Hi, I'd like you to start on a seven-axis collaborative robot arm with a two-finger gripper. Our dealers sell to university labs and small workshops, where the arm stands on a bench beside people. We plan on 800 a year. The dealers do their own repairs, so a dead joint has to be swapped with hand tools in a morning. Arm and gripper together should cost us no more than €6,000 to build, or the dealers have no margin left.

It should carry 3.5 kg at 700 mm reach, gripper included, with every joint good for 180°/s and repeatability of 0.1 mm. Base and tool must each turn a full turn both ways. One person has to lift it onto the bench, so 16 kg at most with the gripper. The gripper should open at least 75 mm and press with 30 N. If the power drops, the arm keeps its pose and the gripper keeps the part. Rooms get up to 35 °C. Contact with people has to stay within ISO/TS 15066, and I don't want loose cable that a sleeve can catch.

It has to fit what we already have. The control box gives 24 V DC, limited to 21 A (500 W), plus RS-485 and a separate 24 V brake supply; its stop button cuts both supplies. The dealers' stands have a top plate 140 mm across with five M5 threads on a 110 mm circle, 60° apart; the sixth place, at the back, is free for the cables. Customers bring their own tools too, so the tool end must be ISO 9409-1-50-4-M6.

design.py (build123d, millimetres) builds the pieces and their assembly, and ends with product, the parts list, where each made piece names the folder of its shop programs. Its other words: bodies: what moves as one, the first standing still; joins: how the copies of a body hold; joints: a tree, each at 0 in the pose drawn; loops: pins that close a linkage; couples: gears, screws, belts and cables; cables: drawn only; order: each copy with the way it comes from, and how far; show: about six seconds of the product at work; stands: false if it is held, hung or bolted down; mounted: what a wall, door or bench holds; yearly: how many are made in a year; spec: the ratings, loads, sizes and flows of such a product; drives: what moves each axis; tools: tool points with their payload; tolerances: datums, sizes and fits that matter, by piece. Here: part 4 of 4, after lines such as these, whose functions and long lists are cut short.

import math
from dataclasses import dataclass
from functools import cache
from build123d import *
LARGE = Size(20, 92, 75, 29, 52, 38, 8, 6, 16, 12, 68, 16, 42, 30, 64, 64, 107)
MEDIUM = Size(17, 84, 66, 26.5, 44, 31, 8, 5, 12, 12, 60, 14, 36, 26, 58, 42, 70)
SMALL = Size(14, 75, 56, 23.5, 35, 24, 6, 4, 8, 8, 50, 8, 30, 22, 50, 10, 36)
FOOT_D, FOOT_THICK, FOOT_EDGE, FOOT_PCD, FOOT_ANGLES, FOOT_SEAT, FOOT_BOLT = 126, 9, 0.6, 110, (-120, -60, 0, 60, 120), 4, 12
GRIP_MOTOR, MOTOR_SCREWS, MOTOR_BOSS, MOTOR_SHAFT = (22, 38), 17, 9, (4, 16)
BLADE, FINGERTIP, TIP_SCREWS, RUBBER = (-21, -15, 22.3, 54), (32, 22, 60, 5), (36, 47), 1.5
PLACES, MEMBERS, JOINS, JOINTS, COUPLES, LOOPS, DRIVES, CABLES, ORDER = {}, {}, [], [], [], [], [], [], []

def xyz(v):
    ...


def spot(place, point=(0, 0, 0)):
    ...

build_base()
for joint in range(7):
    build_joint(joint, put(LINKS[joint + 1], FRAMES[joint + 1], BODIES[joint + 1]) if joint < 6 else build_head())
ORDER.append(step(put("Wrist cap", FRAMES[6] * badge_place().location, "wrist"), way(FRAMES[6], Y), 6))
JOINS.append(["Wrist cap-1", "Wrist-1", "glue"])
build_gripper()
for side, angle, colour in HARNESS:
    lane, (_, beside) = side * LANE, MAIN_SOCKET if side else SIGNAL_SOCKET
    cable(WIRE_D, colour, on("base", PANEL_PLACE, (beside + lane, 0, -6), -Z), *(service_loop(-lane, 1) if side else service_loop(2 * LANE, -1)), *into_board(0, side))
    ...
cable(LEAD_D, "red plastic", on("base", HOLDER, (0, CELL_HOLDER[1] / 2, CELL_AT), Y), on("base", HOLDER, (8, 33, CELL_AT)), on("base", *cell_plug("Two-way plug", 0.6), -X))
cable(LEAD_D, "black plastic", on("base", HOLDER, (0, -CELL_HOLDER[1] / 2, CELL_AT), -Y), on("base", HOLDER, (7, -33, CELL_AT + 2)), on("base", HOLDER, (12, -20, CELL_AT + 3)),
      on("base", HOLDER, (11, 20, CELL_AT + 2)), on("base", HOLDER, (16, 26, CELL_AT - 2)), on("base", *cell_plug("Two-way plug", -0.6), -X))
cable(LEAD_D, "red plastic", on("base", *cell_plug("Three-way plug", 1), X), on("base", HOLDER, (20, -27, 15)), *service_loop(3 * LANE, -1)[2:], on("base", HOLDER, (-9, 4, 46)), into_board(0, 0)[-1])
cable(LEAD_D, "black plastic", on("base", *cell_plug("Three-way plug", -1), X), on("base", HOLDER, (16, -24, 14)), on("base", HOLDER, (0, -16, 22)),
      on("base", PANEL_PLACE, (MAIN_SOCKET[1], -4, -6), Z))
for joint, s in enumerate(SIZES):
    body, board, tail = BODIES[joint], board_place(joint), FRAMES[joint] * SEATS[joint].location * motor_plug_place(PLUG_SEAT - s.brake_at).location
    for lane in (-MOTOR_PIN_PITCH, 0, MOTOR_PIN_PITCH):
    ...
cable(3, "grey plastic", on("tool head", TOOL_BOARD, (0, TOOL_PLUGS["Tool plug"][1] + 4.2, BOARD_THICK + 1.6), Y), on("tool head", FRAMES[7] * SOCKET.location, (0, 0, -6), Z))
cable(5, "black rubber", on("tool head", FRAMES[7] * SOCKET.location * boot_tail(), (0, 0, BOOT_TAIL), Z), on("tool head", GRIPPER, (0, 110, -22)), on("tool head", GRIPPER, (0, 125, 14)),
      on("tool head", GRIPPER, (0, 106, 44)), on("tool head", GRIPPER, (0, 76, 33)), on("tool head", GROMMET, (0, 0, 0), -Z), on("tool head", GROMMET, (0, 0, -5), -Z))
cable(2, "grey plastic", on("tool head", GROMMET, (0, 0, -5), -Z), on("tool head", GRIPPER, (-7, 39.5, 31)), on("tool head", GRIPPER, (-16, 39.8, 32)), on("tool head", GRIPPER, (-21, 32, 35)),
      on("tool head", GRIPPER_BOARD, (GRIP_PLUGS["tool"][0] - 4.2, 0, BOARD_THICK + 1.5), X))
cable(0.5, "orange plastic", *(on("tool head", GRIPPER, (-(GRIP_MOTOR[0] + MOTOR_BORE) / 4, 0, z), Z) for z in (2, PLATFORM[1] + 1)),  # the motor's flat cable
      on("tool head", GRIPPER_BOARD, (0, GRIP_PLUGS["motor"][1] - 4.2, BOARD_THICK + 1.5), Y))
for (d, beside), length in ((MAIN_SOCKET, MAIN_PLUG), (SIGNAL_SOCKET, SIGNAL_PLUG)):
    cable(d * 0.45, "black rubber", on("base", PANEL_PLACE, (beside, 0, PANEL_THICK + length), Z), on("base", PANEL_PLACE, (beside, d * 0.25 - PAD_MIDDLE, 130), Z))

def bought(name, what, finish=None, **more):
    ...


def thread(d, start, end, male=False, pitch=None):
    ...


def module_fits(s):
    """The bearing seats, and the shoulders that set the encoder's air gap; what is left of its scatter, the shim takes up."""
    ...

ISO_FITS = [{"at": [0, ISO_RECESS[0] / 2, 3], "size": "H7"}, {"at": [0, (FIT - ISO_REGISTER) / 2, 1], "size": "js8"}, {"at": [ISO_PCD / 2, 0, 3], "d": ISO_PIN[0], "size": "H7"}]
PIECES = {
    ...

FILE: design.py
    **bought("Thermal pad", "self-adhesive soft thermal pad, 6 W/(m K), 30 x 5, 2.5 thick and squeezed to 2", "grey rubber", material="silicone", grams=1),
    **bought("Harness clamp", "slit rubber cable plug for a 10 mm bore and a 5 mm harness", "black rubber", material="rubber EPDM", grams=0.4),
    **bought("Harness guide", "smooth cable bush for a 10 mm bore, opening 8 mm", "black plastic", material="PA6", grams=0.2),
    **bought("Harness clip", "cushioned steel P-clip for a 5 mm harness, 5 wide, for M2.5", "stainless steel", material="steel", grams=0.8),
    **bought("Grommet", "strain relief for a 14 mm hole, moulded on the 5 mm cable", "black rubber", material="TPU", grams=1),
    **bought("Pivot bush", "flanged plain bearing 6 x 8 x 5, flange 12 x 1", "bronze", material="bronze", grams=1), **bought("Finger bush", "plain bearing 5 x 7 x 8", "bronze", material="bronze", grams=1),
    **bought("Gripper motor", GRIP_MOTOR_NAME := "flat brushless motor 22 mm with Hall sensors and planetary gear 21:1, 24 V 15 W, 0.25 N m at 480 rpm", "steel", material="steel", grams=85,
             threads=[thread(2.5, (0, y * MOTOR_SCREWS / 2, 0), (0, y * MOTOR_SCREWS / 2, -5)) for y in (1, -1)]),
    **bought("Gripper motor shaft", GRIP_MOTOR_NAME, "steel", material="steel", grams=3),
}
PADS = spot(PLACES["Finger pad"][0], (0, (FINGERTIP[1] + FINGERTIP[2]) / 2, RUBBER))

product = {
    "name": "Seven-axis collaborative robot arm with two-finger gripper",
    "yearly": 800,
    "pieces": PIECES,
    "bodies": MEMBERS,
    "joins": JOINS,
    "joints": JOINTS,
    "couples": COUPLES,
    "loops": LOOPS,
    "drives": DRIVES,
    # A joint's rated torque is what its motor gives for good through a gear of 70%, and no more than the gear's limit for its mean torque.
    # The arm is rated for 3.5 kg, the gripper's 0.8 included; the workpiece is taken at the pads.
    # With it J2 holds 60 N m at the rated reach of 700 mm, and 66 with arm and gripper stretched out level: 3% over the gear's mean limit,
    # but within the motor's 67 and far under the peak. At their worst J3 holds 39, J4 34, and J5 and J6 9.
    "tools": [{"on": "Finger pad-1", "at": xyz(PADS), "payload_kg": 2.7}],
    # Rails: 24 V from the control box, which holds a 25 A fuse, the braking resistor and the stop button; 8 A as a rule, and limited to 21 A.
    #   It passes from board to board, as far as the tool board, on four 6.5 A ways a pole. Each board makes its own 3.3 V, 0.6 A.
    #   The brakes have a 24 V rail of their own, 1.5 A behind a 2 A fuse, on two ways of the signal plugs. No bridge is tied to it.
    #   The stop relay opens both rails, so the brakes close even while a falling arm feeds the motors' rail.
    # Motors: three phases from the bridge on their drive board, through the motor plug; 11 A rated and 18 A (25 at the crest) at peak in J1 and J2.
    #   At 11 A the bridge loses 3 x 11^2 x 11 milliohm = 4 W at most, which pad and heat spreader lead to the rear plate at about 3.5 K/W.
    #   One thermistor between the transistors and one in the winding, on its own plug, stop the joint and close the brake at 80 and 120 C.
    # Brakes: 0.2 A to lift and half of it, pulsed, to hold (1.2 W), from a switch on the same board through the brake plug; it is off while the controller is in reset.
    # Encoders: the ring on each motor shaft is read by a head on the board that faces it. The cell in the base keeps the heads counting turns
    #   without power, 10 uA each, through one way of the signal plugs and a diode and resistor on each board.
    #   The cell board beside its holder guards it with a diode and 2.2 kilohms: a short draws 1.6 mA, and 24 V through a failed diode drive 9.3.
    # Bus: RS-485 from the signal socket through the signal plugs of all drive boards to the tool board, which ends it with 120 ohms.
    # Gripper: 24 V, 1.5 A behind the 2 A fuse at the tool board's inlet, and RS-485, by the tool socket and the outside loop to the gripper board.
    #   Its bridge, shunt and Hall inputs serve the motor; a chip over the magnet on a knuckle's shaft reads the opening, absolute, in 12 bits.
    "cables": CABLES,
    "order": ORDER,
    "show": [
        {"move": {"J2": 16, "J4": 2, "J6": -14}, "seconds": 1},
        {"move": {"grip": 28}, "seconds": 0.6},
        {"move": {"J2": -10, "J4": 14, "J6": 24}, "seconds": 1},
        {"move": {"J1": -55, "J3": -25, "J5": 20, "J7": 90}, "seconds": 1.3},
        {"move": {"J2": 22, "J4": 18, "J6": -4, "J5": 0}, "seconds": 1},
        {"move": {"grip": 0}, "seconds": 0.5},
        {"move": {f"J{k}": 0 for k in range(1, 8)}, "seconds": 1.3}],
    "tolerances": {"Tool head": {"features": ISO_FITS}, **{name: {"features": features} for s in (LARGE, MEDIUM, SMALL) for name, features in module_fits(s).items()}},
    "stands": False,
    "mounted": ["Foot-1", *(f"Foot bolt-{k + 1}" for k in range(len(FOOT_ANGLES)))],  # the bolts go into the user's bench
    "spec": {"grams": 14500, "volts": 24, "watts": 500, "mates": [["Foot-1", "PCD 110"], ["Tool head-1", "PCD 50"]]},  # arm 13.7 kg, gripper 0.8 kg
}
